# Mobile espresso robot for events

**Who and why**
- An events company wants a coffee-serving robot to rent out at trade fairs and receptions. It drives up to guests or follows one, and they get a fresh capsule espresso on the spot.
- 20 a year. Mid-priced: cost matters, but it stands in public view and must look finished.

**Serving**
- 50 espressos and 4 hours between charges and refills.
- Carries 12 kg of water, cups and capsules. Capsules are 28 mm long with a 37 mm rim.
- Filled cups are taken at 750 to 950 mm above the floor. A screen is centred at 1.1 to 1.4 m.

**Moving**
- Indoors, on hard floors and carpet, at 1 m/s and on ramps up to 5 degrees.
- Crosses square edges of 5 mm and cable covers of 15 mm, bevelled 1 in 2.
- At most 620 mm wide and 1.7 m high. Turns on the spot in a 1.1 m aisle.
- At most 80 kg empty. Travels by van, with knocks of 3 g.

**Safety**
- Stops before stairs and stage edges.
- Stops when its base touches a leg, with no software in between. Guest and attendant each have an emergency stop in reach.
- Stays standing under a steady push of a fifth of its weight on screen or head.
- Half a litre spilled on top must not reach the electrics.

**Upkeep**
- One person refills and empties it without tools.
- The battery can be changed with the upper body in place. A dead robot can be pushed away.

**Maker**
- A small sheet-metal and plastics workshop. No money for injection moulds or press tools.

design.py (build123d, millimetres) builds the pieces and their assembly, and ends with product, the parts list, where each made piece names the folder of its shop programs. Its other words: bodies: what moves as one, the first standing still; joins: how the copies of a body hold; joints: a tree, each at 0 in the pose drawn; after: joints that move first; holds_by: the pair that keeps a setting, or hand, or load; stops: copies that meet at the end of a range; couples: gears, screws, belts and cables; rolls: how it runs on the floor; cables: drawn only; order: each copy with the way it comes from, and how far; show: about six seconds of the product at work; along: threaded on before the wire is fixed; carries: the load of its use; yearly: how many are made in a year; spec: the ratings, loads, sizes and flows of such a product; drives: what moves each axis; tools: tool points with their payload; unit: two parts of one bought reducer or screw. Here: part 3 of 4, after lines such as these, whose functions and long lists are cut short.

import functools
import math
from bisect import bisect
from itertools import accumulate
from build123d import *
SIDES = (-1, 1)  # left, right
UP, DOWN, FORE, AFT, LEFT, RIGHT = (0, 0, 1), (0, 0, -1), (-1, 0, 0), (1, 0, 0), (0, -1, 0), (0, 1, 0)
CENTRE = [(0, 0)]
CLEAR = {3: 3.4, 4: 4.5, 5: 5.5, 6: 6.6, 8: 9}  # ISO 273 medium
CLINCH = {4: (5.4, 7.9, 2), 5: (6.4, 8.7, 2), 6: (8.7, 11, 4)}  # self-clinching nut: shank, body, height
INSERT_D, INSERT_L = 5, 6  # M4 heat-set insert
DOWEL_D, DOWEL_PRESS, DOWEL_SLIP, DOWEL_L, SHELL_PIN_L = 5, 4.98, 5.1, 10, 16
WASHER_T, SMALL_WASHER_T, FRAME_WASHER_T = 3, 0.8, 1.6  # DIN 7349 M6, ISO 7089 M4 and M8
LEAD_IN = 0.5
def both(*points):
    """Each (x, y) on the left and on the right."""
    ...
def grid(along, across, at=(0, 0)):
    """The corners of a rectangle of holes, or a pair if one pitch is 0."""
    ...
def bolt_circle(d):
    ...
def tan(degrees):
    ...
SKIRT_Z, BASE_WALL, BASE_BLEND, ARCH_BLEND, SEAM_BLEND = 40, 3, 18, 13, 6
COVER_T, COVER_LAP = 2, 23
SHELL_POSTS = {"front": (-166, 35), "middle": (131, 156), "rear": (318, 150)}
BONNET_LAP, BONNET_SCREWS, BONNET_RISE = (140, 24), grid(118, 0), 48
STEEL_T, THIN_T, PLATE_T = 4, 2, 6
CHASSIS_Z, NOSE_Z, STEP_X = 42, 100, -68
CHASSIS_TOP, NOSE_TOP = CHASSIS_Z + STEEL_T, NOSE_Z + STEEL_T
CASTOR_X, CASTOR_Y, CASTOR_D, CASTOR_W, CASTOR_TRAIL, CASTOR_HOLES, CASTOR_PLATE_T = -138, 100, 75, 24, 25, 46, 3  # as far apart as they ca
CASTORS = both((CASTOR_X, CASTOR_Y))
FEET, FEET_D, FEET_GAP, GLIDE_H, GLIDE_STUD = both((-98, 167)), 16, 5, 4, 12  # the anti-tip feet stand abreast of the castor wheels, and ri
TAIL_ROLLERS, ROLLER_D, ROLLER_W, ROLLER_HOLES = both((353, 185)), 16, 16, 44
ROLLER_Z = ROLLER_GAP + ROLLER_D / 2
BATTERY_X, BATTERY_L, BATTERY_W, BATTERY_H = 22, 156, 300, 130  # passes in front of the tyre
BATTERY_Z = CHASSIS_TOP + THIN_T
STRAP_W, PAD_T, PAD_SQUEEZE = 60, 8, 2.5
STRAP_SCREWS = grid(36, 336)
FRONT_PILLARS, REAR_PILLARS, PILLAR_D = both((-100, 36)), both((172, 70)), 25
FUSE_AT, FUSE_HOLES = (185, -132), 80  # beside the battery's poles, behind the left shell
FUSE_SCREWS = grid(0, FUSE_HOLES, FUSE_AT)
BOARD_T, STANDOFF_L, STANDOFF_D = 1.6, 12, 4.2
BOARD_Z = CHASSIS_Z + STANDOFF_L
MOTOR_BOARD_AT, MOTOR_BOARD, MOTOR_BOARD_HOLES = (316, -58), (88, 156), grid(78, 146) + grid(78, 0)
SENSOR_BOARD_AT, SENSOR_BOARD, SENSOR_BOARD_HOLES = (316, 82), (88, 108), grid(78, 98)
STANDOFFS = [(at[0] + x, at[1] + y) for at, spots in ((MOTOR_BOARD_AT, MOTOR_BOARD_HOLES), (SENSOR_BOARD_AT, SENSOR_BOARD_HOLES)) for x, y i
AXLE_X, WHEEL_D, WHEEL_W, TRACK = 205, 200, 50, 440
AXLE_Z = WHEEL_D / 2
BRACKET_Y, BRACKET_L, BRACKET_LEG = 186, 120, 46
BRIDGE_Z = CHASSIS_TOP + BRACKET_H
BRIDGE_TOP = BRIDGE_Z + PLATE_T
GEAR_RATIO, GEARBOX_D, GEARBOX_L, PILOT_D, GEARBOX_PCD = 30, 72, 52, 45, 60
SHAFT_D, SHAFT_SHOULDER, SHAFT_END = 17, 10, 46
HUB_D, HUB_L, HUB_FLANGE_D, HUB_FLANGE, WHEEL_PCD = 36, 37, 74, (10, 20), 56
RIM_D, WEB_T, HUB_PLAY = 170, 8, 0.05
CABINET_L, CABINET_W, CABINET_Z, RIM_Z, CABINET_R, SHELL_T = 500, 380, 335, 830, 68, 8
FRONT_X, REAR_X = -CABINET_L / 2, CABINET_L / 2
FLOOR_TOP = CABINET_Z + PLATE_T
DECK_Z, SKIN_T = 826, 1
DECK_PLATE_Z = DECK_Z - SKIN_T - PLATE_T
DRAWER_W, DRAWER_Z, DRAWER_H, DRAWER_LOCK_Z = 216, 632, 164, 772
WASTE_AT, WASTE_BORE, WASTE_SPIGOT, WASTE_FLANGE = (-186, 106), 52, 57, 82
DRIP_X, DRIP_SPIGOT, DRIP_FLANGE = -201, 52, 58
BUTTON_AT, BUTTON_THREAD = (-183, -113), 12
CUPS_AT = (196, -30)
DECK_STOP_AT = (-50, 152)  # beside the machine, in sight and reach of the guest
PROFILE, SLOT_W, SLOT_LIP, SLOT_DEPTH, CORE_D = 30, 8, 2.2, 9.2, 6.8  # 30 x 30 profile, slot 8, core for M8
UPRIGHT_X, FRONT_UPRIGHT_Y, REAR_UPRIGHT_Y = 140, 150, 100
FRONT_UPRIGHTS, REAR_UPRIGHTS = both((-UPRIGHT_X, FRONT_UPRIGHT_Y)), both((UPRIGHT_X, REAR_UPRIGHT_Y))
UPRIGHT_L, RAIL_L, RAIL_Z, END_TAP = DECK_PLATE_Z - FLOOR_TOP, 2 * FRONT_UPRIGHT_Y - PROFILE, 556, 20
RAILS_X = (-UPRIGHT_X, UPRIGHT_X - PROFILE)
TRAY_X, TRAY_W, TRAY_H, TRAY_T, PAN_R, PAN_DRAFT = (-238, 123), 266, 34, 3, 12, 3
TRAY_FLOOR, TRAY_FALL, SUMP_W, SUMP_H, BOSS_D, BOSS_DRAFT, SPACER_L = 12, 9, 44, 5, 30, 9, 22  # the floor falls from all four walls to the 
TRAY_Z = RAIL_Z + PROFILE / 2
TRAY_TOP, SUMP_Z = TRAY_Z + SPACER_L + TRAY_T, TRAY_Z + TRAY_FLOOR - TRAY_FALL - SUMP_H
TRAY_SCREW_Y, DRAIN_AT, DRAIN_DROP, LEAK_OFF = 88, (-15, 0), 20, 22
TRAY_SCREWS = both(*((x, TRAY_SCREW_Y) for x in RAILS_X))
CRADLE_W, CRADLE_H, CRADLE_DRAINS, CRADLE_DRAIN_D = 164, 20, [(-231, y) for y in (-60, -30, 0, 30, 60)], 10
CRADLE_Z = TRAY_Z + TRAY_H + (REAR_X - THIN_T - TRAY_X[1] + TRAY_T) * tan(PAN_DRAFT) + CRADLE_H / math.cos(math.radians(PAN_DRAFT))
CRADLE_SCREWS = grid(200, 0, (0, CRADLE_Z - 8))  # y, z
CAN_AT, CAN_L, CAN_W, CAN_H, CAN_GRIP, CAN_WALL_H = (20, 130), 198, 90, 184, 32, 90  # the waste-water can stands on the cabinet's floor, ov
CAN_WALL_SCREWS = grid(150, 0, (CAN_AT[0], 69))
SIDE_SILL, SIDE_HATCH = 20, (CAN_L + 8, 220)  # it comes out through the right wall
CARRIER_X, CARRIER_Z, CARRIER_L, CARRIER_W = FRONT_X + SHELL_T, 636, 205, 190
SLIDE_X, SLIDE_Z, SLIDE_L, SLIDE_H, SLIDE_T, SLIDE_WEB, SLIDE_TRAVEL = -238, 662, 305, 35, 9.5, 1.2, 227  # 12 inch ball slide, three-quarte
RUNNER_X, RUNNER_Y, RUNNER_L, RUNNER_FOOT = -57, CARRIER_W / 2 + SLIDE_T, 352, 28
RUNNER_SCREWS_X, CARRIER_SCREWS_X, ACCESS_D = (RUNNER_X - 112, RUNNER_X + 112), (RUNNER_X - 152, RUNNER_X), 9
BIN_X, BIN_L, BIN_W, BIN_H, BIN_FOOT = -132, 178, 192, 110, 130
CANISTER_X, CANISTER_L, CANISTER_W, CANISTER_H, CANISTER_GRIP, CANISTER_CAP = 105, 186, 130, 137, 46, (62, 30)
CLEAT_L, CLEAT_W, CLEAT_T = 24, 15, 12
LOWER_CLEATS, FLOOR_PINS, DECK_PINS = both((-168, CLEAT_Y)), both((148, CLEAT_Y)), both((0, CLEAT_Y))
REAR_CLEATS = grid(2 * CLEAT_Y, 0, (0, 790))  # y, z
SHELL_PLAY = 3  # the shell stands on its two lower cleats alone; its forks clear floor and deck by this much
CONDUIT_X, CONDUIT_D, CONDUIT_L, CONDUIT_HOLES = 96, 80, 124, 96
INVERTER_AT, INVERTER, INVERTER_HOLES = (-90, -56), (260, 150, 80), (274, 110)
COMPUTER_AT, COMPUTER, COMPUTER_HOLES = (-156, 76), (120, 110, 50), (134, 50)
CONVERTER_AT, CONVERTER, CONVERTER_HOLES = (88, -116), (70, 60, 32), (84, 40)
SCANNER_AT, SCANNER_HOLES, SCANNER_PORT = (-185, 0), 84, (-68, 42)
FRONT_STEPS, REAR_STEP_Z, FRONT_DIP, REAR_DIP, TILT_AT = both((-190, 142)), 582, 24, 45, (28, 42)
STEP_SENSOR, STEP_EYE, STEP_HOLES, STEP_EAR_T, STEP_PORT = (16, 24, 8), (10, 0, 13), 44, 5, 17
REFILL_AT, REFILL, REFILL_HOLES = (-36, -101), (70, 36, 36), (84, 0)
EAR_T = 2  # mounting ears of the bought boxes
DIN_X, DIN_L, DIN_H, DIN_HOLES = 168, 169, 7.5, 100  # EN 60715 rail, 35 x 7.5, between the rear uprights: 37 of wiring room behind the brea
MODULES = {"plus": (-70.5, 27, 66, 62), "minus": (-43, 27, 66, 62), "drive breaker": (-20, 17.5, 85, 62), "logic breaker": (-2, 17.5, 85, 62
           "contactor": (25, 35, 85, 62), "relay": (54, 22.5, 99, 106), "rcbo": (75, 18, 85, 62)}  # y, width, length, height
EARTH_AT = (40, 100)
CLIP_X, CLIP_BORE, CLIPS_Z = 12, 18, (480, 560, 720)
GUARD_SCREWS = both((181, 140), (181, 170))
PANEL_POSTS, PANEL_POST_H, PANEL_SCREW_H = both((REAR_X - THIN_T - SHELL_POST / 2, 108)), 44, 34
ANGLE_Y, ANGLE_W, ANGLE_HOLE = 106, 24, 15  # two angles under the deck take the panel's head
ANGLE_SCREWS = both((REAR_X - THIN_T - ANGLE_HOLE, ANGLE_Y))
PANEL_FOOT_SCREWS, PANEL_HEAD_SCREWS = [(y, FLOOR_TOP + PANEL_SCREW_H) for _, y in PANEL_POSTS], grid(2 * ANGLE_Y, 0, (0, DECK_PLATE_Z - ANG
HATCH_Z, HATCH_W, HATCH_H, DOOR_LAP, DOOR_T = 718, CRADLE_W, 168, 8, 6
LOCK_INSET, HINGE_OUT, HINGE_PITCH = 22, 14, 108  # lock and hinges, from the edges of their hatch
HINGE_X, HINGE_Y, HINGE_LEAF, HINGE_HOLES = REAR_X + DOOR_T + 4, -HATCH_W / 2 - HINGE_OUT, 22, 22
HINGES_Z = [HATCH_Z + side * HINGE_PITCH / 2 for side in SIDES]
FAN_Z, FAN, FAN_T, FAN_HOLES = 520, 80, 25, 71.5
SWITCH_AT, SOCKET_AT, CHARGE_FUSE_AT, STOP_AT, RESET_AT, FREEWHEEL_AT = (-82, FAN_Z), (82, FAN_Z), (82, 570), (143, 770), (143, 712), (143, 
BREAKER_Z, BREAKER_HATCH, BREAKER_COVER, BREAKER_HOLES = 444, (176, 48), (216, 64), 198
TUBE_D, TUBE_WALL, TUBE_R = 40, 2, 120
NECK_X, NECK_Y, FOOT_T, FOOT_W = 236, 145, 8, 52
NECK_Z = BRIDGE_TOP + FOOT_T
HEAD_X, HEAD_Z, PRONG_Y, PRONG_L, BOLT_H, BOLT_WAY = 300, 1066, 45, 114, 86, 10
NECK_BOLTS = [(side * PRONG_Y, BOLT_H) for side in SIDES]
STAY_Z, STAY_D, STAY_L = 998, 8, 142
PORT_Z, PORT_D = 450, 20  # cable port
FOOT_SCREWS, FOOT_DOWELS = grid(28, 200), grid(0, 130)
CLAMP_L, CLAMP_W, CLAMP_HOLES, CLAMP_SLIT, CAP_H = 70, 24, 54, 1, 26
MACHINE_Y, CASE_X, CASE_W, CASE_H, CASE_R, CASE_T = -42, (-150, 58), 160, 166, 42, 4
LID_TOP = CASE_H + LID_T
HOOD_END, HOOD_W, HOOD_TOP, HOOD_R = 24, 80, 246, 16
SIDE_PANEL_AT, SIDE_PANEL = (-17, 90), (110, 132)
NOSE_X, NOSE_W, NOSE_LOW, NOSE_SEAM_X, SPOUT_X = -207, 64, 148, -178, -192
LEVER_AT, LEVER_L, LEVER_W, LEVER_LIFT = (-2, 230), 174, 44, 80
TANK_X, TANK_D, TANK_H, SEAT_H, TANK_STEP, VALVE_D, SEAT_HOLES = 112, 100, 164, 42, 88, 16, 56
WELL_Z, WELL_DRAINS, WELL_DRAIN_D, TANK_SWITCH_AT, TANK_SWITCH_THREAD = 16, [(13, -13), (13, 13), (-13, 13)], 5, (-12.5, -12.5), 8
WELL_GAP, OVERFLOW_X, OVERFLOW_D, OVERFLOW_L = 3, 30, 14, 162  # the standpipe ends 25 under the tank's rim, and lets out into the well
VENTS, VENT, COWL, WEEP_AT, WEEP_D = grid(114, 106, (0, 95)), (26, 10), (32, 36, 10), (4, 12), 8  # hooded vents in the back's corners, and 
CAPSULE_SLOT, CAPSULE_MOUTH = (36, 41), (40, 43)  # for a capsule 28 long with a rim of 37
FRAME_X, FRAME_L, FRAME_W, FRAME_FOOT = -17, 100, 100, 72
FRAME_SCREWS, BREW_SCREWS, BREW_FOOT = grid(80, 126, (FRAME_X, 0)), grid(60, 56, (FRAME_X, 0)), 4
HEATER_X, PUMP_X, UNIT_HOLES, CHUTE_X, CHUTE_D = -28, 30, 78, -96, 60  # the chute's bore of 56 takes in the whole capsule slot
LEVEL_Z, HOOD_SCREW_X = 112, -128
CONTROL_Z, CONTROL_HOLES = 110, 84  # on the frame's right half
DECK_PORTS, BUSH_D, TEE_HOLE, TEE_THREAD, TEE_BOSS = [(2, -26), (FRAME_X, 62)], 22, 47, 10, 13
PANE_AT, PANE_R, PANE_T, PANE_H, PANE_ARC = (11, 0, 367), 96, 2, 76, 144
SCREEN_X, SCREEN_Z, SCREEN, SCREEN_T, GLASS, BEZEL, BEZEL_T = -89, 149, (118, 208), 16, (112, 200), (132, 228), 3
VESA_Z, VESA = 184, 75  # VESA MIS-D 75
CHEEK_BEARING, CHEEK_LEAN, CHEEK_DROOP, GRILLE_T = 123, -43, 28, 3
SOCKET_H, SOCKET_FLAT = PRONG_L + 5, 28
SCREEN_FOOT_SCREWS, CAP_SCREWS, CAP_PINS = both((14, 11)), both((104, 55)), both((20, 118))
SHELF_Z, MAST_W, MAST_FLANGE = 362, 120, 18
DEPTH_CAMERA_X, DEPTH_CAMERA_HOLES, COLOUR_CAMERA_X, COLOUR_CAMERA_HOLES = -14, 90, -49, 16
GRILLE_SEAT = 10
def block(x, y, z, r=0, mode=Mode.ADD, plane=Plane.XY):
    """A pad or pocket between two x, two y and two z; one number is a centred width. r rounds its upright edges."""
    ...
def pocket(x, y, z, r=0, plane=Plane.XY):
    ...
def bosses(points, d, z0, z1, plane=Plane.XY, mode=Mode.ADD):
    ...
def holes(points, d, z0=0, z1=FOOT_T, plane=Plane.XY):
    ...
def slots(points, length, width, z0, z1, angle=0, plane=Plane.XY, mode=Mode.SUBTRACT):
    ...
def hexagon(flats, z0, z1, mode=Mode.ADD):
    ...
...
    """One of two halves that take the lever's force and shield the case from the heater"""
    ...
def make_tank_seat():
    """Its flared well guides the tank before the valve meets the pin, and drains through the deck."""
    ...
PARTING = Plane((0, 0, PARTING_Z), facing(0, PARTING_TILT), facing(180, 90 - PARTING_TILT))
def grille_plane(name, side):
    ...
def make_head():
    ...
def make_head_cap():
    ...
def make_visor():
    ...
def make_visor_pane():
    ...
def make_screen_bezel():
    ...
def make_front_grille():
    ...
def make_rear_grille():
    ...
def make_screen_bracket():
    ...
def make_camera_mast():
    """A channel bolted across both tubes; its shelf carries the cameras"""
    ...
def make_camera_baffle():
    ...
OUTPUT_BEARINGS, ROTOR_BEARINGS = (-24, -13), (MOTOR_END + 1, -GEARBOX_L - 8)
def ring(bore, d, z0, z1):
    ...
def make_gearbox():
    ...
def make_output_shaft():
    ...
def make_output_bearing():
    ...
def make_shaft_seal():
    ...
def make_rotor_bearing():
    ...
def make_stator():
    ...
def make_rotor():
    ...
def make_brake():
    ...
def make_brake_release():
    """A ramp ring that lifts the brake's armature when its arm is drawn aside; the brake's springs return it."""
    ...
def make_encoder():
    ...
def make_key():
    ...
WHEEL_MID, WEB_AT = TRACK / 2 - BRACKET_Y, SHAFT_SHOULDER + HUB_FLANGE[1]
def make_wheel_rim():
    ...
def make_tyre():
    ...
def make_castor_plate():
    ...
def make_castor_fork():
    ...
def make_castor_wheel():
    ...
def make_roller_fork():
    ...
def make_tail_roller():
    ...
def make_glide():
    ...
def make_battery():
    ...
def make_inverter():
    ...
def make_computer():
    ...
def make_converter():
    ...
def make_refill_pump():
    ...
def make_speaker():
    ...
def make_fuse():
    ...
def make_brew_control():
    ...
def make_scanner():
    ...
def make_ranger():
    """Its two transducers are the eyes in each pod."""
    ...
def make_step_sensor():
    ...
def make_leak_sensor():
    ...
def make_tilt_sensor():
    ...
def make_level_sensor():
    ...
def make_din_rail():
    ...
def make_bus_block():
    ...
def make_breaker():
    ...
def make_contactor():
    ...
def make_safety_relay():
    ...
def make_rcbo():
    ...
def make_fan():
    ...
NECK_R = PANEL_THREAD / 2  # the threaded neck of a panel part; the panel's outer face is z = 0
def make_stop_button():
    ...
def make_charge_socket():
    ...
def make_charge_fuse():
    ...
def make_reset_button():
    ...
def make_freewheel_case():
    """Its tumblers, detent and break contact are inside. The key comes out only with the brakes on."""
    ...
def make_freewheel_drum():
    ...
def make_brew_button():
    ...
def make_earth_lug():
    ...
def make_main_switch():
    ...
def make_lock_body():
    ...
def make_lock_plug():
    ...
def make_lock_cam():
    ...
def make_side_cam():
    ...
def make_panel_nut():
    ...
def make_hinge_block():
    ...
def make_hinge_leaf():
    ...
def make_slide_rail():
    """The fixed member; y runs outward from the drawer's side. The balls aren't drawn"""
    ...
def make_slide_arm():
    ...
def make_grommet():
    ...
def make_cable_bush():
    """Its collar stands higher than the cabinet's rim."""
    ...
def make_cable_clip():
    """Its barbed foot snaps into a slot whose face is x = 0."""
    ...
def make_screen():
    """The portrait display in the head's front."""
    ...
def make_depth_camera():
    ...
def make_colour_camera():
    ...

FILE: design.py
# Bought parts of the coffee machine and its water


def make_brew_unit():
    """Capsule chamber with its nose and spout; the lever's toggle is inside."""
    x, z = LEVER_AT
    top = HOOD_TOP - 6
    with BuildPart() as unit:
        block(CAPSULE_SLOT[1] + 6, (LID_TOP, top - 2), (CASE_X[0] - 1, HOOD_END - 4), 8, plane=Plane.YZ)
        block((-56, HOOD_END - 4), 68, (LID_TOP, LID_TOP + BREW_FOOT), 4)
        slots([(0, (top + NOSE_LOW) / 2)], top - NOSE_LOW, NOSE_W, NOSE_X + 5, CASE_X[0] - 1, 90, Plane.YZ, Mode.ADD)
        fillet(unit.edges().group_by(Axis.X)[0], 5)
        with BuildSketch(Plane.YZ.offset(NOSE_SEAM_X)):  # the seam of the nose's cap
            with Locations((0, (top + NOSE_LOW) / 2)):
                SlotOverall(top - NOSE_LOW + 2, NOSE_W + 2, rotation=90)
                SlotOverall(top - NOSE_LOW - 2, NOSE_W - 2, rotation=90, mode=Mode.SUBTRACT)
        extrude(amount=1, mode=Mode.SUBTRACT)
        turned([(0, 0), (27, 0), (25, 4), (14, 8), (0, 9)], plane=Plane((NOSE_X + 5, 0, top - NOSE_W / 2), z_dir=FORE))
        bosses([(SPOUT_X, 0)], 12, NOSE_LOW - 4, NOSE_LOW + 6)
        holes([(SPOUT_X, 0)], 5, NOSE_LOW - 4, NOSE_LOW + 30)
        pocket(*CAPSULE_SLOT, (LID_TOP, top), 3, Plane((CHUTE_X, 0, 0)))
        pocket((x - 16, HOOD_END), 16.4, (z - 14, top))
        bosses([LEVER_AT], 6, -10, 10, Plane.XZ)
        holes(BREW_SCREWS, CLEAR[4], LID_TOP, LID_TOP + BREW_FOOT)
    return unit.part


def make_brew_lever():
    rise = HOOD_TOP + 1.5 - LEVER_AT[1]  # clear of the hood, so that the toggle reaches its own stop
    with BuildPart() as lever:
        block((-LEVER_L, -15), LEVER_W, (rise, rise + 8), 12)
        fillet(lever.edges().group_by(Axis.Z)[-1], 5)
        prism([(-30, rise), (-12, rise), (-8, -8), (8, -8), (8, rise + 6), (-30, rise + 6)], 2.5, -8, 8, plane=Plane.XZ)
        holes(CENTRE, 6.1, -8, 8, Plane.XZ)
    return lever.part


def make_heater():
    with BuildPart() as heater:
        slots(CENTRE, UNIT_HOLES + 12, 24, 0, EAR_T, 90, mode=Mode.ADD)
        turned([(0, 0), (12, 0), (12, 40), (31, 40), (31, 90), (14, 90), (12, 70), (0, 70)])
        holes(grid(0, UNIT_HOLES), CLEAR[4])
    return heater.part


def make_pump():
    with BuildPart() as pump:
        slots(CENTRE, UNIT_HOLES + 12, 20, 0, EAR_T, 90, mode=Mode.ADD)
        turned([(0, 0), (10, 0), (10, 96), (6, 96), (6, 108), (0, 108)])
        block(38, 46, (34, 86), 6)
        holes(grid(0, UNIT_HOLES), CLEAR[4])
    return pump.part


def make_light_strip():
    with BuildPart() as strip:
        block(12, 3, (0, CASE_H - 16))
    return strip.part


def make_water_tank():
    r, step, foot, valve, wall = TANK_D / 2, TANK_STEP / 2 - 0.3, WELL_Z + WELL_GAP - SEAT_H, VALVE_D / 2 - 0.25, 2.5
    with BuildPart() as tank:
        turned([(3, foot - 10), (valve, foot - 10), (valve, foot), (step - 1, foot), (step, foot + 1), (step, 0), (r, 0), (r, TANK_H), (r - wall, TANK_H), (r - wall, wall),
                (step - wall, wall), (step - wall, foot + 4), (3, foot + wall)])
        bosses([(OVERFLOW_X, 0)], OVERFLOW_D + 2 * wall, foot, foot + 12)
        holes([(OVERFLOW_X, 0)], OVERFLOW_D + 0.2, foot, foot + 12)
    return tank.part


def make_tank_switch():
    """The tank's foot holds its plunger down; without the tank it opens the refill pump's lead"""
    r = TANK_SWITCH_THREAD / 2
    with BuildPart() as switch:
        turned([(0, 0), (r, 0), (r, WELL_Z - 1), (2, WELL_Z - 1), (2, WELL_Z + WELL_GAP), (0, WELL_Z + WELL_GAP)])
        hexagon(9, -12, 0)
    return switch.part


def make_tank_lid():
    r = TANK_D / 2
    return revolved([(0, 0), (r - 5, 0), (r - 5, -8), (r - 2.7, -8), (r - 2.7, 0), (r + 1, 0), (r + 1, 4), (r - 3, 7), (0, 9)])


def make_tee():
    with BuildPart() as tee:  # M10 x 1 stud, two barbs, and a hollow pin that enters the tank's seal and lifts its valve
        turned([(0, -TEE_BOSS), (TEE_THREAD / 2, -TEE_BOSS), (TEE_THREAD / 2, 7), (2.95, 7), (2.95, 16), (2.4, 17), (0, 17)])
        hexagon(14, -30, -TEE_BOSS)
        bosses([(0, -22)], 7, -22, 22, Plane.YZ)
        holes(CENTRE, 4, -22, 17)
        holes([(0, -22)], 4.5, -22, 22, Plane.YZ)
    return tee.part

def make_canister():
    """Its handle faces the door, and the suction hose unplugs from a dry-break coupling on its cap"""
    rear, (cap_x, cap_y), coupling = CANISTER_L / 2, CANISTER_CAP, CANISTER_H + 10
    with BuildPart() as canister:
        block(CANISTER_L, CANISTER_W, (0, CANISTER_H))
        fillet(canister.edges(), 10)
        block((rear - 30, rear + CANISTER_GRIP), (4, CANISTER_H - 4), 24, 12, plane=Plane.XZ)
        pocket((rear + 1, rear + CANISTER_GRIP - 15), (24, CANISTER_H - 19), 24, 10, Plane.XZ)
        bosses([CANISTER_CAP], 36, CANISTER_H - 2, CANISTER_H + 20)
        bosses([(cap_x, coupling)], 16, -cap_y, 38 - cap_y, Plane.XZ)
        pocket(CANISTER_L - 6, CANISTER_W - 6, (4, CANISTER_H - 4), 10)
        holes([CANISTER_CAP], 9, CANISTER_H - 4, coupling + 4)
        holes([(cap_x, coupling)], 4, -cap_y, 38 - cap_y, Plane.XZ)
    return canister.part


def make_tray_drain():
    with BuildPart() as drain:  # its hose pushes into the side
        turned([(0, -28), (10, -28), (10, -12), (NECK_R, -12), (NECK_R, 0), (15, 0), (14, 1), (8, 1), (4, -6), (4, -DRAIN_DROP - 4), (0, -DRAIN_DROP - 4)])
        holes([(0, -DRAIN_DROP)], 8, -NECK_R, 0, Plane.XZ)
    return drain.part


def make_waste_can():
    """Its cap breathes through a membrane, and the hose unplugs from a dry-break coupling. Once it is full, the water backs up to the leak sensor"""
    cap, coupling = DRAIN_AT[0] - CAN_AT[0], CAN_H + 10
    with BuildPart() as can:
        block(CAN_L, CAN_W, (0, CAN_H))
        fillet(can.edges(), 6)
        block((-10, 72), (CAN_H - 12, CAN_H + CAN_GRIP), 20, 10, plane=Plane.XZ)
        pocket((-2, 64), (CAN_H + 1, CAN_H + CAN_GRIP - 8), 20, 6, Plane.XZ)
        bosses([(cap, 0)], 36, CAN_H - 2, CAN_H + 20)
        bosses([(cap, coupling)], 16, 0, 30, Plane.XZ)
        pocket(CAN_L - 4, CAN_W - 4, (2.5, CAN_H - 2.5), 10)
        holes([(cap, 0)], 12, CAN_H - 4, coupling + 5)
        holes([(cap, coupling)], 8, 0, 30, Plane.XZ)
    return can.part


def make_waste_bin():
    with BuildPart() as tub:
        block(BIN_L, BIN_W - 18, (0, BIN_H), 16)
        block(BIN_FOOT - 1, BIN_FOOT - 1, (-3, 0), 15)
        pocket(BIN_L - 4, BIN_W - 22, (2, BIN_H), 14)
    return tub.part


def make_cup_stack():
    rims = [(r, 8 * k + z) for k in range(10) for r, z in ((27, 0), (27, 3), (25.5, 3), (25.5, 8))]
    return revolved([(24.3, 0), *rims, (20, 136), (0, 136), (0, 56), (19, 56), (24.3, 9)])


# Standard parts

CAP_HEADS, BUTTON_HEADS, KEYS = {3: 5.5, 4: 7, 5: 8.5, 6: 10, 8: 13}, {3: 5.7, 4: 7.6, 6: 10.5}, {3: 2, 4: 2.5, 5: 3, 6: 4, 8: 5}
SCREW_STANDARDS = {"Cap": "ISO4762", "Button": "ISO7380", "Countersunk": "ISO10642"}


@functools.cache
def make_screw(name):
    kind, _, size = name.split()
    m, length = map(int, size[1:].split("x"))
    if kind == "Cap":
        r = CAP_HEADS[m] / 2
        head = [(m / 2, 0), (r, 0), (r, 0.9 * m), (0.9 * r, m)]
    elif kind == "Button":
        r = BUTTON_HEADS[m] / 2
        head = [(m / 2, 0), (r, 0), (r, 0.08 * m), (0.9 * r, 0.22 * m), (0.45 * r, 0.55 * m)]
    else:
        head = [(m / 2, -0.62 * m), (1.12 * m, 0)]
    top = head[-1][1]
    with BuildPart() as screw:
        turned([(0, -length), (0.4 * m, -length), (m / 2, 0.1 * m - length), *head, (0, top)])
        hexagon(KEYS[m] * (1.25 if kind == "Cap" else 1), top - 0.4 * m, top, Mode.SUBTRACT)
    return screw.part


def make_washer():
    return ring(6.4, 17, 0, WASHER_T)


def make_small_washer():
    return ring(4.3, 9, 0, SMALL_WASHER_T)


def make_frame_washer():
    return ring(8.4, 16, 0, FRAME_WASHER_T)


def make_end_washer():
    return ring(6.6, 22, 0, 2)


def make_dowel(length=DOWEL_L):
    r = DOWEL_D / 2
    return revolved([(0, 0), (r - LEAD_IN, 0), (r, LEAD_IN), (r, length - LEAD_IN), (r - LEAD_IN, length), (0, length)])


def make_standoff():
    return ring(3, STANDOFF_D, 0, STANDOFF_L)


def make_spacer():
    return ring(6.4, 18, 0, SPACER_L)


def make_nut():
    with BuildPart() as nut:
        hexagon(7, 0, 3.2)
        holes(CENTRE, 4)
    return nut.part


def make_insert():
    return ring(4, INSERT_D, -INSERT_L, 0)


def make_clinch_nut(m):
    shank, body, height = CLINCH[m]
    return revolved([(m / 2, -0.9), (shank / 2, -0.9), (shank / 2, 0), (body / 2, 0), (body / 2, height), (m / 2, height)])


def make_slot_nut():
    """Lies behind the lips of a slot whose face is z = 0."""
    half = [(3.9, -0.8), (3.9, -SLOT_LIP), (7.8, -SLOT_LIP), (7.8, -4.4), (4, -8.2)]
    with BuildPart() as nut:
        prism(half + [(-y, z) for y, z in half[::-1]], 0, -10, 10, plane=Plane.YZ)
        holes(CENTRE, 6, -SLOT_DEPTH, 0)
    return nut.part


# Places


def seat(point, outward=UP, along=None):
    return Plane(point, x_dir=along, z_dir=outward).location


def on(points, z, outward=UP, plane=Plane.XY):
    """Seats at those points of a plane, at height z over it."""
    return [plane.location * seat((x, y, z), outward) for x, y in points]


AXLES = [Plane((AXLE_X, side * BRACKET_Y, AXLE_Z), (-side, 0, 0), (0, side, 0)) for side in SIDES]
CLAMPS = [Plane((UPRIGHT_X, side * NECK_Y, CLAMP_Z), Vector(0, side, 0).cross(CLAMP_AXIS), CLAMP_AXIS) for side in SIDES]
BACK = Plane.YZ.offset(REAR_X)
MACHINE, HEAD = Plane((0, MACHINE_Y, DECK_Z)), Plane((HEAD_X, 0, HEAD_Z))
HEAD_BACK, HEAD_JOINT = Plane(HEAD.origin, RIGHT, AFT), Plane(HEAD.location * PARTING.location)
CONTROL = Plane(MACHINE.from_local_coords((FRAME_X, FRAME_W / 2, CONTROL_Z)), UP, RIGHT)
SCREEN_PLACE = seat((HEAD_X + SCREEN_X, 0, HEAD_Z + SCREEN_Z), FORE, LEFT)
LOCKS = [seat((FRONT_X, 0, DRAWER_LOCK_Z), FORE, UP), BACK.location * Pos(HATCH_W / 2 - LOCK_INSET, HATCH_Z, DOOR_T), SIDE.location * Pos(SIDE_HATCH[0] / 2 - LOCK_INSET, 0, DOOR_T)]
SIDE_PIVOT = SIDE.from_local_coords((-SIDE_HATCH[0] / 2 - HINGE_OUT, 0, HINGE_X - REAR_X))
HINGES = [*(Location((HINGE_X, HINGE_Y, z)) for z in HINGES_Z), *(seat(SIDE_PIVOT + Vector(0, 0, side * HINGE_PITCH / 2), UP, RIGHT) for side in SIDES)]
CRADLE = Plane((REAR_X - THIN_T, 0, CRADLE_Z), facing(0, PAN_DRAFT), facing(180, 90 - PAN_DRAFT))
CANISTER = CRADLE.location * Pos(CANISTER_X - CRADLE.origin.X, 0, TRAY_T - CRADLE_H)
CRADLE_SEATS = on(CRADLE_SCREWS, -THIN_T - TRAY_T, DOWN, BACK)
REAR_CLEAT_SEATS = [seat((REAR_X - THIN_T, y, z), AFT, UP) for y, z in REAR_CLEATS]
TRAY_RUN = (TRAY_W - SUMP_W) / 2 - TRAY_T - (TRAY_H - TRAY_FLOOR) * tan(PAN_DRAFT)
LEAK_SEAT = seat((DRAIN_AT[0], -SUMP_W / 2, SUMP_Z + SUMP_H), (0, TRAY_FALL, TRAY_RUN), AFT) * Pos(0, -LEAK_OFF)  # on the slope beside the sump
LEVER_PIVOT = MACHINE.from_local_coords((LEVER_AT[0], 0, LEVER_AT[1]))
STEP_SEATS = [*(seat((x, y, CABINET_Z), DOWN, FORE) for x, y in FRONT_STEPS), seat((REAR_X, 0, REAR_STEP_Z), AFT, DOWN)]
SLIDES = [seat((SLIDE_X, side * CARRIER_W / 2, SLIDE_Z), (0, 0, side), AFT) for side in SIDES]
FREEWHEEL, FUSE_SEATS = BACK.location * Location(FREEWHEEL_AT), on(FUSE_SCREWS, BRIDGE_TOP + EAR_T)
LIGHTS = both((-98, CASE_W / 2 - CASE_T - 1.5), (47, CASE_W / 2 - CASE_T - 1.5))
HUB_END, DECK_PLATE_TOP = SHAFT_SHOULDER + HUB_L, DECK_Z - SKIN_T
FRONT_RAIL_SEATS = [seat((x, y + side * PROFILE / 2, RAIL_Z), (0, side, 0)) for side, (x, y) in zip(SIDES, FRONT_UPRIGHTS)]
REAR_RAIL_SEATS = [seat((RAILS_X[1] - PROFILE / 2, y, RAIL_Z), FORE) for _, y in REAR_UPRIGHTS]
SADDLE_SEATS = [seat((x, y - side * PROFILE / 2, CLAMP_Z), (0, -side, 0)) for side, (x, y) in zip(SIDES, REAR_UPRIGHTS)]
SCANNER_SEATS, REFILL_SEATS = on(SCANNER_SCREWS, CABINET_Z - EAR_T, DOWN), on(REFILL_SCREWS + [EARTH_AT], DECK_PLATE_Z - EAR_T, DOWN)
HOOD_SEATS = [MACHINE.location * seat((HOOD_SCREW_X, side * (HOOD_W / 2 - CASE_T), LID_TOP + CLEAT_W / 2), (0, side, 0), AFT) for side in SIDES]
BOLT_SEAT_X = math.sqrt((TUBE_D / 2 - TUBE_WALL) ** 2 - (CAP_HEADS[5] / 2) ** 2)


def raised(seats, t):
    return [place * Pos(0, 0, t) for place in seats]


def along_slides(spots, y, way, sides=SIDES):
    """Seats at the slides' height that face outward (1) or inward (-1)."""
    return [seat((x, side * y, SLIDE_Z), (0, side * way, 0)) for side in sides for x in spots]


# Each fixing: its piece and the seats of its copies
# Screws in metal threads carry a locking patch, which isn't drawn
FIXINGS = {
    "standoffs": ("Standoff", on(STANDOFFS, CHASSIS_Z)),
    "axle dowels": ("Dowel", on(AXLE_DOWELS, CHASSIS_Z)),
    "neck dowels": ("Dowel", on(shifted(FOOT_DOWELS, NECK_X), BRIDGE_Z)),
    "floor pins": ("Shell pin", on(FLOOR_PINS, CABINET_Z)),
    "deck pins": ("Shell pin", on(DECK_PINS, DECK_PLATE_TOP, DOWN)),
    "chassis nuts": ("Clinch nut M6", on(CASTOR_SCREWS, NOSE_TOP) + on(ROLLER_SCREWS, CHASSIS_TOP) + on(shifted(STRAP_SCREWS, BATTERY_X), CHASSIS_Z, DOWN)),
    "left bracket nuts": ("Clinch nut M6", on(AXLE_SCREWS[::2], CHASSIS_TOP + STEEL_T) + on(AXLE_SCREWS[::2], BRIDGE_Z - STEEL_T, DOWN)),
    "right bracket nuts": ("Clinch nut M6", on(AXLE_SCREWS[1::2], CHASSIS_TOP + STEEL_T) + on(AXLE_SCREWS[1::2], BRIDGE_Z - STEEL_T, DOWN)),
    "castors": ("Button screw M6x12", on(CASTOR_SCREWS, NOSE_Z - CASTOR_PLATE_T, DOWN)),
    "tail rollers": ("Button screw M6x12", on(ROLLER_SCREWS, CHASSIS_Z - THIN_T, DOWN)),
    "left gearbox": ("Button screw M6x16", on(bolt_circle(GEARBOX_PCD), STEEL_T, UP, AXLES[0])),
    "right gearbox": ("Button screw M6x16", on(bolt_circle(GEARBOX_PCD), STEEL_T, UP, AXLES[1])),
    "brackets": ("Button screw M6x12", on(AXLE_SCREWS, CHASSIS_Z, DOWN)),
    "hub washers": ("End washer", [p for axle in AXLES for p in on(CENTRE, HUB_END, UP, axle)]),
    "hubs": ("Cap screw M6x16", [p for axle in AXLES for p in on(CENTRE, HUB_END + 2, UP, axle)]),
    "wheels": ("Cap screw M6x16", [p for axle in AXLES for p in on(bolt_circle(WHEEL_PCD), WEB_AT + WEB_T, UP, axle)]),
    "front pillars": ("Cap screw M6x20", on(FRONT_PILLARS, NOSE_Z, DOWN)),
    "feet": ("Cap screw M6x20", on(FEET, NOSE_TOP)),
    "rear pillars": ("Cap screw M6x20", on(REAR_PILLARS, BRIDGE_Z, DOWN)),
    "posts": ("Button screw M6x16", [seat((x, y, z - STEEL_T), DOWN) for feet in POST_FEET.values() for x, y, z in feet]),
    "battery tray": ("Button screw M6x10", on(shifted(STRAP_SCREWS[1::2], BATTERY_X), BATTERY_Z)),
    "battery strap": ("Button screw M6x12", on(shifted(STRAP_SCREWS[::2], BATTERY_X), BATTERY_Z + THIN_T)),
    "fuse washers": ("Small washer", FUSE_SEATS),
    "fuse": ("Button screw M4x8", raised(FUSE_SEATS, SMALL_WASHER_T)),
    "bridge": ("Countersunk screw M6x16", on(AXLE_SCREWS, BRIDGE_TOP)),
    "boards": ("Button screw M3x8", on(STANDOFFS, BOARD_Z + BOARD_T)),
    "lap inserts": ("Insert", [plane.offset(-BASE_WALL).location for plane in LAP_PLANES]),
    "laps": ("Button screw M4x10", [plane.location for plane in LAP_PLANES]),
    "bonnet inserts": ("Insert", on(BONNET_SCREWS, -BASE_WALL, UP, BONNET)),
    "bonnet": ("Button screw M4x10", on(BONNET_SCREWS, 0, UP, BONNET)),
    "neck foot": ("Cap screw M6x16", on(shifted(FOOT_SCREWS, NECK_X), NECK_Z)),
    "covers": ("Button screw M4x16", on(on_top(both(*SHELL_POSTS.values())), COVER_T, UP, BASE_TOP)),
    "uprights": ("Cap screw M8x20", on(FRONT_UPRIGHTS + REAR_UPRIGHTS, CABINET_Z, DOWN)),
    "panel posts": ("Cap screw M6x20", on(PANEL_POSTS, CABINET_Z, DOWN)),
    "front steps": ("Button screw M4x10", on(FRONT_STEP_SCREWS, CABINET_Z - STEP_EAR_T, DOWN)),
    "guards": ("Button screw M4x8", on(GUARD_SCREWS, FLOOR_TOP + THIN_T)),
    "can wall": ("Button screw M4x8", on(CAN_WALL_SCREWS, FLOOR_TOP + THIN_T)),
    "scanner washers": ("Small washer", SCANNER_SEATS),
    "scanner": ("Button screw M4x8", raised(SCANNER_SEATS, SMALL_WASHER_T)),
    "floor": ("Countersunk screw M6x20", on(FRONT_PILLARS + REAR_PILLARS, FLOOR_TOP)),
    "floor units": ("Button screw M4x8", on(sum(FLOOR_UNIT_SCREWS.values(), CONDUIT_SCREWS), FLOOR_TOP + EAR_T) + on(DIN_SCREWS, FLOOR_TOP + 1)),
    "upright nuts": ("Slot nut", [seat((x - PROFILE / 2, y, RAIL_Z), FORE, UP) for x, y in REAR_UPRIGHTS]),
    "tray nuts": ("Slot nut", [seat((x, y, TRAY_Z), UP, RIGHT) for x, y in TRAY_SCREWS]),
    "rail washers": ("Washer", REAR_RAIL_SEATS + SADDLE_SEATS),
    "frame washers": ("Frame washer", FRONT_RAIL_SEATS),
    "front rail": ("Cap screw M8x45", raised(FRONT_RAIL_SEATS, FRAME_WASHER_T)),
    "rear rail": ("Cap screw M6x40", raised(REAR_RAIL_SEATS, WASHER_T)),
    "saddles": ("Cap screw M6x40", raised(SADDLE_SEATS, WASHER_T)),
    "clamps": ("Cap screw M6x40", [clamp.location * seat((x, CAP_H, 0), RIGHT) for clamp in CLAMPS for x, _ in grid(CLAMP_HOLES, 0)]),
    "drain": ("Panel nut", on([DRAIN_AT], SUMP_Z - TRAY_T, DOWN)),
    "left runner nuts": ("Clinch nut M4", along_slides(RUNNER_SCREWS_X, RUNNER_Y + THIN_T, 1, SIDES[:1])),
    "right runner nuts": ("Clinch nut M4", along_slides(RUNNER_SCREWS_X, RUNNER_Y + THIN_T, 1, SIDES[1:])),
    "left slide": ("Button screw M4x6", along_slides(RUNNER_SCREWS_X, RUNNER_Y - SLIDE_WEB, -1, SIDES[:1])),
    "right slide": ("Button screw M4x6", along_slides(RUNNER_SCREWS_X, RUNNER_Y - SLIDE_WEB, -1, SIDES[1:])),
    "carrier nuts": ("Clinch nut M4", along_slides(CARRIER_SCREWS_X, CARRIER_W / 2 - THIN_T, -1)),
    "carrier": ("Button screw M4x6", along_slides(CARRIER_SCREWS_X, CARRIER_W / 2 + SLIDE_WEB, 1)),
    "tray": ("Button screw M6x35", on(TRAY_SCREWS, TRAY_TOP + THIN_T)),
    "refill washers": ("Small washer", REFILL_SEATS),
    "refill pump": ("Button screw M4x8", raised(REFILL_SEATS, SMALL_WASHER_T)),
    "deck": ("Countersunk screw M8x20", on(FRONT_UPRIGHTS + REAR_UPRIGHTS, DECK_PLATE_TOP)),
    "deck stop": ("Panel nut", on([DECK_STOP_AT], DECK_PLATE_Z, DOWN)),
    "left angle nuts": ("Clinch nut M4", on(ANGLE_SCREWS[:1], DECK_PLATE_Z - THIN_T, DOWN) + on(PANEL_HEAD_SCREWS[:1], -2 * THIN_T, DOWN, BACK)),
    "right angle nuts": ("Clinch nut M4", on(ANGLE_SCREWS[1:], DECK_PLATE_Z - THIN_T, DOWN) + on(PANEL_HEAD_SCREWS[1:], -2 * THIN_T, DOWN, BACK)),
    "angles": ("Countersunk screw M4x12", on(ANGLE_SCREWS, DECK_PLATE_TOP)),
    "panel nuts": ("Clinch nut M4", on(FIXED_LEAF_SCREWS + REAR_STEP_SCREWS + BREAKER_SCREWS, -THIN_T, DOWN, BACK)),
    "cradle washers": ("Small washer", CRADLE_SEATS),
    "cradle nuts": ("Nut", raised(CRADLE_SEATS, SMALL_WASHER_T)),
    "cradle": ("Button screw M4x12", on(CRADLE_SCREWS, 0, UP, BACK)),
    "rear step": ("Button screw M4x10", on(REAR_STEP_SCREWS, STEP_EAR_T, UP, BACK)),
    "breaker cover": ("Button screw M4x8", on(BREAKER_SCREWS, THIN_T, UP, BACK)),
    "fan": ("Button screw M4x12", on(FAN_SCREWS, 0, UP, BACK)),
    "controls": ("Panel nut", on([SWITCH_AT, FREEWHEEL_AT], 0, UP, BACK) + on([SOCKET_AT, CHARGE_FUSE_AT, STOP_AT, RESET_AT], -THIN_T, DOWN, BACK)),
    "panel foot": ("Button screw M4x12", on(PANEL_FOOT_SCREWS, 0, UP, BACK)),
    "panel head": ("Button screw M4x8", on(PANEL_HEAD_SCREWS, 0, UP, BACK)),
    "cleat inserts": ("Insert", on(LOWER_CLEATS, FLOOR_TOP, DOWN) + REAR_CLEAT_SEATS),
    "lower cleats": ("Button screw M4x12", on(LOWER_CLEATS, CABINET_Z, DOWN)),
    "cleat washers": ("Small washer", on(REAR_CLEATS, 0, UP, BACK)),
    "rear cleats": ("Button screw M4x10", on(REAR_CLEATS, SMALL_WASHER_T, UP, BACK)),
    "drawer lock": ("Panel nut", [LOCKS[0] * seat((0, 0, -SHELL_T), DOWN)]),
    "door lock": ("Panel nut", [LOCKS[1] * seat((0, 0, -DOOR_T), DOWN)]),
    "door inserts": ("Insert", on(DOOR_LEAF_SCREWS, DOOR_T, UP, BACK)),
    "door leaves": ("Button screw M4x10", on(DOOR_LEAF_SCREWS, HINGE_X - REAR_X, UP, BACK)),
    "hinge blocks": ("Button screw M4x16", on(FIXED_LEAF_SCREWS, HINGE_X - REAR_X, UP, BACK)),
    "side lock": ("Panel nut", [LOCKS[2] * seat((0, 0, -DOOR_T), DOWN)]),
    "side inserts": ("Insert", on(SIDE_LEAF_SCREWS, DOOR_T, UP, SIDE)),
    "side leaves": ("Button screw M4x10", on(SIDE_LEAF_SCREWS, HINGE_X - REAR_X, UP, SIDE)),
    "shell inserts": ("Insert", on(SIDE_BLOCK_SCREWS, 0, UP, SIDE)),
    "side blocks": ("Button screw M4x16", on(SIDE_BLOCK_SCREWS, HINGE_X - REAR_X, UP, SIDE)),
    "heater and pump": ("Button screw M4x10", on(HEATER_SCREWS + PUMP_SCREWS, DECK_Z + EAR_T)),
    "left frame nuts": ("Clinch nut M4", on(BREW_SCREWS[::2], CASE_H - THIN_T, DOWN, MACHINE)),
    "right frame nuts": ("Clinch nut M4", on(BREW_SCREWS[1::2], CASE_H - THIN_T, DOWN, MACHINE) + on(grid(CONTROL_HOLES, 0), -THIN_T, DOWN, CONTROL)),
    "brew control": ("Button screw M4x8", on(grid(CONTROL_HOLES, 0), EAR_T, UP, CONTROL)),
    "machine frame": ("Button screw M4x8", on(FRAME_SCREWS, THIN_T, UP, MACHINE)),
    "brew unit": ("Cap screw M4x25", on(BREW_SCREWS, LID_TOP + BREW_FOOT, UP, MACHINE)),
    "hood inserts": ("Insert", HOOD_SEATS),
    "hood": ("Button screw M4x10", raised(HOOD_SEATS, CASE_T)),
    "tank seat": ("Countersunk screw M4x25", on(SEAT_SCREWS, DECK_Z + WELL_Z)),
    "cup peg": ("Cap screw M4x35", on([CUPS_AT], DECK_Z + CUP_PEG[-1][1])),
    "head inserts": ("Insert", on(SCREEN_FOOT_SCREWS, SOCKET_H, UP, HEAD) + on(CAP_SCREWS, 0, UP, HEAD_JOINT)),
    "mast nuts": ("Clinch nut M5", on(NECK_BOLTS, SOCKET_FLAT + THIN_T, UP, HEAD_BACK)),
    "cameras": ("Button screw M3x8", on(grid(0, DEPTH_CAMERA_HOLES, (DEPTH_CAMERA_X, 0)), SHELF_Z - THIN_T, DOWN, HEAD) + on(grid(0, COLOUR_CAMERA_HOLES, (COLOUR_CAMERA_X, 0)), SHELF_Z, UP, HEAD)),
    "neck bolts": ("Cap screw M5x16", on(NECK_BOLTS, BOLT_SEAT_X, DOWN, HEAD_BACK)),
    "screen": ("Button screw M4x8", on(grid(VESA, VESA, (0, VESA_Z)), SCREEN_X + SCREEN_T + THIN_T, UP, HEAD_BACK)),
    "screen foot": ("Button screw M4x8", on(SCREEN_FOOT_SCREWS, SOCKET_H + THIN_T, UP, HEAD)),
    "cap": ("Button screw M4x12", on(CAP_SCREWS, 6, UP, HEAD_JOINT)),
}


def fixed(name, shape=None):
    """Every copy of that piece in the fixings."""
    return [place * (shape or make_screw(name)) for piece, places in FIXINGS.values() if piece == name for place in places]


def placed(shape, places):
    return [(place.location if isinstance(place, Plane) else place) * shape for place in places]


if __name__ == "__main__":
    assembly = Compound(children=[
        Location((0, 0, CHASSIS_Z)) * make_chassis(),  # Chassis-1
        *placed(make_castor_plate(), on(CASTORS, 0)),  # Castor plate
        *placed(make_castor_fork(), on(CASTORS, 0)),  # Castor fork
        *placed(make_castor_wheel(), on(shifted(CASTORS, CASTOR_TRAIL), CASTOR_D / 2, RIGHT)),  # Castor wheel
        *placed(make_roller_fork(), on(TAIL_ROLLERS, 0)),  # Roller fork
        *placed(make_tail_roller(), on(TAIL_ROLLERS, ROLLER_Z, RIGHT)),  # Tail roller
        *placed(make_tip_foot(), on(FEET, FEET_GAP + GLIDE_H)),  # Tip foot
        *placed(make_glide(), on(FEET, FEET_GAP + GLIDE_H)),  # Glide
        *placed(make_motor_bracket(), AXLES),  # Motor bracket
        *placed(make_gearbox(), AXLES),  # Gearbox
        *placed(make_output_shaft(), AXLES),  # Output shaft
        *placed(make_output_bearing(), [axle.offset(z) for axle in AXLES for z in OUTPUT_BEARINGS]),  # Output bearing
        *placed(make_shaft_seal(), AXLES),  # Shaft seal
        *placed(make_stator(), AXLES),  # Motor stator
        *placed(make_rotor(), AXLES),  # Motor rotor
        *placed(make_rotor_bearing(), [axle.offset(z) for axle in AXLES for z in ROTOR_BEARINGS]),  # Rotor bearing
        *placed(make_brake(), AXLES),  # Brake
        *placed(make_brake_release(), AXLES),  # Brake release
        *placed(make_encoder(), AXLES),  # Encoder
        *placed(make_key(), AXLES),  # Key
        *placed(make_wheel_hub(), [axle.offset(SHAFT_SHOULDER) for axle in AXLES]),  # Wheel hub
        *placed(make_wheel_rim(), AXLES),  # Wheel rim
        *placed(make_tyre(), AXLES),  # Tyre
        *placed(make_front_pillar(), on(FRONT_PILLARS, NOSE_TOP)),  # Front pillar
        *placed(make_rear_pillar(), on(REAR_PILLARS, BRIDGE_TOP)),  # Rear pillar
        *placed(make_front_post(), map(Location, POST_FEET["front"])),  # Front post
        *placed(make_middle_post(), map(Location, POST_FEET["middle"])),  # Middle post
        *placed(make_rear_post(), map(Location, POST_FEET["rear"])),  # Rear post
        Location((BATTERY_X, 0, CHASSIS_TOP)) * make_battery_tray(),  # Battery tray-1
        Location((BATTERY_X, 0, BATTERY_Z)) * make_battery(),  # Battery-1
        Location((BATTERY_X, 0, BATTERY_Z + BATTERY_H)) * make_battery_pad(),  # Battery pad-1
        Location((BATTERY_X, 0, BATTERY_Z)) * make_battery_strap(),  # Battery strap-1
        Location((AXLE_X, 0, BRIDGE_Z)) * make_axle_bridge(),  # Axle bridge-1
        seat((*FUSE_AT, BRIDGE_TOP), UP, RIGHT) * make_fuse(),  # Main fuse-1
        Location((*MOTOR_BOARD_AT, BOARD_Z)) * make_motor_board(),  # Motor board-1
        Location((*SENSOR_BOARD_AT, BOARD_Z)) * make_sensor_board(),  # Sensor board-1
        Location() * make_left_shell(),  # Left shell-1
        Location() * make_right_shell(),  # Right shell-1
        Location() * make_left_edge(),  # Left edge-1
        Location() * make_right_edge(),  # Right edge-1
        *placed(make_seam_lap(), [plane.offset(-BASE_WALL) for plane in LAP_PLANES]),  # Seam lap

        BONNET.offset(-BASE_WALL).location * make_bonnet_lap(),  # Bonnet lap-1
        *placed(make_ranger_pod(), RANGER_PLANES),  # Ranger pod
        *placed(make_ranger(), RANGER_PLANES),  # Ranger
        BASE_TOP.location * make_front_cover(),  # Front cover-1
        BASE_TOP.location * make_rear_cover(),  # Rear cover-1
        Location((NECK_X, 0, BRIDGE_TOP)) * make_neck_foot(),  # Neck foot-1
        Location((NECK_X, 0, NECK_Z)) * make_left_tube(),  # Left tube-1
        Location((NECK_X, 0, NECK_Z)) * make_right_tube(),  # Right tube-1
        seat(neck_at(STAY_Z, 0), RIGHT) * make_neck_stay(),  # Neck stay-1
        *placed(make_grommet(), [seat((NECK_X, side * (NECK_Y - TUBE_D / 2), PORT_Z), (0, -side, 0)) for side in SIDES]),  # Grommet
        Location((0, 0, CABINET_Z)) * make_cabinet_floor(),  # Cabinet floor-1
        Location((0, 0, FLOOR_TOP)) * make_left_guard(),  # Left guard-1
        Location((0, 0, FLOOR_TOP)) * make_right_guard(),  # Right guard-1
        *placed(make_front_upright(), on(FRONT_UPRIGHTS, FLOOR_TOP)),  # Front upright
        *placed(make_rear_upright(), on(REAR_UPRIGHTS, FLOOR_TOP)),  # Rear upright
        *placed(make_cross_rail(), [seat((x, -RAIL_L / 2, RAIL_Z), RIGHT, UP) for x in RAILS_X]),  # Cross rail
        *placed(make_cable_clip(), [Location((x + PROFILE / 2, y, z)) for z in CLIPS_Z for x, y in REAR_UPRIGHTS]),  # Cable clip
        *placed(make_clamp_saddle(), CLAMPS),  # Clamp saddle
        *placed(make_clamp_cap(), CLAMPS),  # Clamp cap
        seat((*SCANNER_AT, CABINET_Z), DOWN, AFT) * make_scanner(),  # Laser scanner-1
        *placed(make_step_holder(), STEP_SEATS[:2]),  # Step holder
        STEP_SEATS[2] * make_rear_step_holder(),  # Rear step holder-1
        *placed(make_step_sensor(), [place * face.location for place, face in zip(STEP_SEATS, STEP_FACES)]),  # Step sensor
        Location((*TILT_AT, FLOOR_TOP)) * make_tilt_sensor(),  # Tilt sensor-1
        *placed(make_panel_post(), on(PANEL_POSTS, FLOOR_TOP)),  # Panel post
        Location((CONDUIT_X, 0, FLOOR_TOP)) * make_conduit(),  # Conduit-1
        Location((*INVERTER_AT, FLOOR_TOP)) * make_inverter(),  # Inverter-1
        Location((*COMPUTER_AT, FLOOR_TOP)) * make_computer(),  # Computer-1
        seat((*CONVERTER_AT, FLOOR_TOP), UP, RIGHT) * make_converter(),  # Converter-1
        Location((DIN_X, 0, FLOOR_TOP)) * make_din_rail(),  # DIN rail-1
        *placed(make_bus_block(), [Location((DIN_X, MODULES[pole][0], FLOOR_TOP + DIN_H)) for pole in ("plus", "minus")]),  # Bus block
        Location((DIN_X, MODULES["drive breaker"][0], FLOOR_TOP + DIN_H)) * make_breaker(),  # Drive breaker-1
        Location((DIN_X, MODULES["logic breaker"][0], FLOOR_TOP + DIN_H)) * make_breaker(),  # Logic breaker-1
        Location((DIN_X, MODULES["contactor"][0], FLOOR_TOP + DIN_H)) * make_contactor(),  # Contactor-1
        Location((DIN_X, MODULES["relay"][0], FLOOR_TOP + DIN_H)) * make_safety_relay(),  # Safety relay-1
        Location((DIN_X, MODULES["rcbo"][0], FLOOR_TOP + DIN_H)) * make_rcbo(),  # Mains breaker-1
        Location((0, 0, TRAY_Z)) * make_spill_tray(),  # Spill tray-1
        Location((*DRAIN_AT, SUMP_Z)) * make_tray_drain(),  # Tray drain-1
        LEAK_SEAT * make_leak_sensor(),  # Leak sensor-1
        *placed(make_spacer(), on(TRAY_SCREWS, TRAY_Z)),  # Spacer
        Location((*CAN_AT, FLOOR_TOP)) * make_can_wall(),  # Can wall-1
        Location((*CAN_AT, FLOOR_TOP)) * make_waste_can(),  # Waste can-1
        *placed(make_drawer_runner(), [seat((RUNNER_X, side * RUNNER_Y, TRAY_TOP), UP, (side, 0, 0)) for side in SIDES]),  # Drawer runner
        *placed(make_slide_rail(), SLIDES),  # Slide rail
        *placed(make_slide_arm(), SLIDES),  # Slide arm
        CRADLE.location * make_canister_cradle(),  # Canister cradle-1
        CANISTER * make_canister(),  # Water canister-1
        Location((0, 0, DECK_PLATE_Z)) * make_deck_plate(),  # Deck plate-1
        Location((*WASTE_AT, DECK_PLATE_Z)) * make_waste_chute(),  # Waste chute-1
        seat((*REFILL_AT, DECK_PLATE_Z), DOWN, AFT) * make_refill_pump(),  # Refill pump-1
        seat((*EARTH_AT, DECK_PLATE_Z), DOWN, FORE) * make_earth_lug(),  # Earth lug-1
        *placed(make_panel_angle(), on(both((REAR_X - THIN_T, ANGLE_Y)), DECK_PLATE_Z)),  # Panel angle
        Location((REAR_X, 0, FLOOR_TOP)) * make_rear_panel(),  # Rear panel-1
        seat((REAR_X - THIN_T, 0, FAN_Z), FORE, UP) * make_fan(),  # Fan-1
        BACK.location * Location(SWITCH_AT) * make_main_switch(),  # Main switch-1
        BACK.location * Location(SOCKET_AT) * make_charge_socket(),  # Charge socket-1
        BACK.location * Location(CHARGE_FUSE_AT) * make_charge_fuse(),  # Charge fuse-1
        *placed(make_stop_button(), on([STOP_AT], 0, UP, BACK) + on([DECK_STOP_AT], DECK_Z)),  # Stop button
        BACK.location * Location(RESET_AT) * make_reset_button(),  # Reset button-1
        FREEWHEEL * make_freewheel_case(),  # Freewheel case-1
        FREEWHEEL * make_freewheel_drum(),  # Freewheel drum-1
        BACK.location * Location((0, BREAKER_Z)) * make_breaker_cover(),  # Breaker cover-1
        Location((0, 0, CABINET_Z)) * make_cabinet_shell(),  # Cabinet shell-1
        *placed(make_cleat(), on(LOWER_CLEATS, FLOOR_TOP) + raised(REAR_CLEAT_SEATS + HOOD_SEATS, -CLEAT_T)),  # Cleat
        *placed(make_fork_cleat(), on(FLOOR_PINS, FLOOR_TOP + SHELL_PLAY) + on(DECK_PINS, DECK_PLATE_Z - SHELL_PLAY - DOOR_T)),  # Fork cleat
        BACK.location * Location((0, HATCH_Z)) * make_service_door(),  # Service door-1
        SIDE.location * make_side_door(),  # Side door-1
        *placed(make_hinge_block(), HINGES),  # Hinge block
        *placed(make_hinge_leaf(), HINGES),  # Hinge leaf
        *placed(make_lock_body(), LOCKS),  # Lock body
        *placed(make_lock_plug(), LOCKS),  # Lock plug
        *placed(make_lock_cam(), LOCKS[:2]),  # Lock cam
        LOCKS[2] * make_side_cam(),  # Side cam-1
        seat((CARRIER_X, 0, DRAWER_Z + DRAWER_H / 2), FORE, LEFT) * make_drawer_front(),  # Drawer front-1
        Location((CARRIER_X, 0, CARRIER_Z)) * make_drawer_carrier(),  # Drawer carrier-1
        Location((BIN_X, 0, CARRIER_Z + THIN_T)) * make_waste_bin(),  # Waste bin-1
        Location((0, 0, DECK_PLATE_TOP)) * make_front_deck(),  # Front deck-1
        Location((0, 0, DECK_PLATE_TOP)) * make_rear_deck(),  # Rear deck-1
        *placed(make_cable_bush(), on(DECK_PORTS, -SKIN_T, UP, MACHINE) + on([SCANNER_PORT], FLOOR_TOP)),  # Cable bush
        Location((*WASTE_AT, DECK_Z)) * make_waste_ring(),  # Waste ring-1
        Location((DRIP_X, MACHINE_Y, DECK_Z)) * make_drip_cup(),  # Drip cup-1
        Location((*BUTTON_AT, DECK_Z)) * make_brew_button(),  # Brew button-1
        Location((*CUPS_AT, DECK_Z)) * make_cup_peg(),  # Cup peg-1
        Location((*CUPS_AT, DECK_Z)) * make_cup_stack(),  # Cup stack-1
        MACHINE.location * Location((HEATER_X, 0, 0)) * make_heater(),  # Heater block-1
        MACHINE.location * Location((PUMP_X, 0, 0)) * make_pump(),  # Brew pump-1
        *placed(make_machine_frame(), [MACHINE.location * seat((FRAME_X, 0, 0), UP, (side, 0, 0)) for side in SIDES]),  # Machine frame
        CONTROL.location * make_brew_control(),  # Brew control-1
        MACHINE.location * make_case_gasket(),  # Case gasket-1
        MACHINE.location * make_case_wall(),  # Case wall-1
        MACHINE.location * seat((CASE_X[1] - CASE_T, 0, 0), AFT, RIGHT) * make_case_back(),  # Case back-1
        *placed(make_vent_cowl(), [MACHINE.location * seat((CASE_X[1], y, z), AFT, RIGHT) for y, z in VENTS]),  # Vent cowl
        MACHINE.location * seat((CASE_X[1] - CASE_T, 0, LEVEL_Z), FORE, RIGHT) * make_level_sensor(),  # Level sensor-1
        *placed(make_side_panel(), [MACHINE.location * seat((SIDE_PANEL_AT[0], side * CASE_W / 2, SIDE_PANEL_AT[1]), (0, side, 0), AFT) for side in SIDES]),  # Side panel
        *placed(make_light_strip(), on(LIGHTS, 8, UP, MACHINE)),  # Light strip
        MACHINE.location * Location((0, 0, CASE_H)) * make_case_lid(),  # Case lid-1
        MACHINE.location * Location((CHUTE_X, 0, LID_TOP - CHUTE_L)) * make_capsule_chute(),  # Capsule chute-1
        MACHINE.location * make_brew_unit(),  # Brew unit-1
        Location(LEVER_PIVOT) * make_brew_lever(),  # Brew lever-1
        MACHINE.location * Location((0, 0, LID_TOP)) * make_hood(),  # Hood-1
        MACHINE.location * seat((HOOD_END, 0, LID_TOP), AFT, RIGHT) * make_hood_end(),  # Hood end-1
        MACHINE.location * Location((TANK_X, 0, 0)) * make_tank_seat(),  # Tank seat-1
        MACHINE.location * seat((TANK_X, 0, 0), UP, RIGHT) * make_tee(),  # Hose tee-1
        MACHINE.location * Location((TANK_X, 0, 0)) * Location(TANK_SWITCH_AT) * make_tank_switch(),  # Tank switch-1
        MACHINE.location * Location((TANK_X, 0, SEAT_H)) * make_water_tank(),  # Water tank-1
        MACHINE.location * Location((TANK_X + OVERFLOW_X, 0, WELL_Z + WELL_GAP)) * make_overflow_pipe(),  # Overflow pipe-1
        MACHINE.location * Location((TANK_X, 0, SEAT_H + TANK_H)) * make_tank_lid(),  # Tank lid-1
        HEAD.location * make_head(),  # Head-1
        HEAD.location * make_head_cap(),  # Head cap-1
        HEAD.location * make_visor(),  # Visor-1
        HEAD.location * Location(PANE_AT) * make_visor_pane(),  # Visor pane-1
        *placed(make_front_grille(), [HEAD.location * grille_plane("front", side).offset(-GRILLE_T - 1).location for side in SIDES]),  # Front grille
        *placed(make_rear_grille(), [HEAD.location * grille_plane("rear", side).offset(-GRILLE_T - 1).location for side in SIDES]),  # Rear grille
        SCREEN_PLACE * make_screen(),  # Screen-1
        SCREEN_PLACE * make_screen_bezel(),  # Screen bezel-1
        HEAD.location * Location((0, 0, SOCKET_H)) * make_screen_bracket(),  # Screen bracket-1
        HEAD.location * make_camera_mast(),  # Camera mast-1
        HEAD.location * Location((DEPTH_CAMERA_X, 0, SHELF_Z)) * make_depth_camera(),  # Depth camera-1
        HEAD.location * seat((DEPTH_CAMERA_X - 17, PAD_T / 2, SHELF_Z), LEFT, AFT) * make_camera_baffle(),  # Camera baffle-1
        HEAD.location * Location((COLOUR_CAMERA_X, 0, SHELF_Z - THIN_T)) * make_colour_camera(),  # Colour camera-1
        *placed(make_speaker(), [HEAD.location * grille_plane("front", side).offset(-GRILLE_SEAT).location for side in SIDES]),  # Speaker
        *fixed("Standoff", make_standoff()),  # Standoff
        *fixed("Dowel", make_dowel()),  # Dowel
        *fixed("Shell pin", make_dowel(SHELL_PIN_L)),  # Shell pin
        *fixed("Nut", make_nut()),  # Nut
        *fixed("Washer", make_washer()),  # Washer
        *fixed("Small washer", make_small_washer()),  # Small washer
        *fixed("Frame washer", make_frame_washer()),  # Frame washer
        *fixed("End washer", make_end_washer()),  # End washer
        *fixed("Slot nut", make_slot_nut()),  # Slot nut
        *fixed("Panel nut", make_panel_nut()),  # Panel nut
        *fixed("Insert", make_insert()),  # Insert
        *fixed("Clinch nut M4", make_clinch_nut(4)),  # Clinch nut M4
        *fixed("Clinch nut M5", make_clinch_nut(5)),  # Clinch nut M5
        *fixed("Clinch nut M6", make_clinch_nut(6)),  # Clinch nut M6
        *fixed("Button screw M3x8"),  # Button screw M3x8
        *fixed("Button screw M4x6"),  # Button screw M4x6
        *fixed("Button screw M4x8"),  # Button screw M4x8
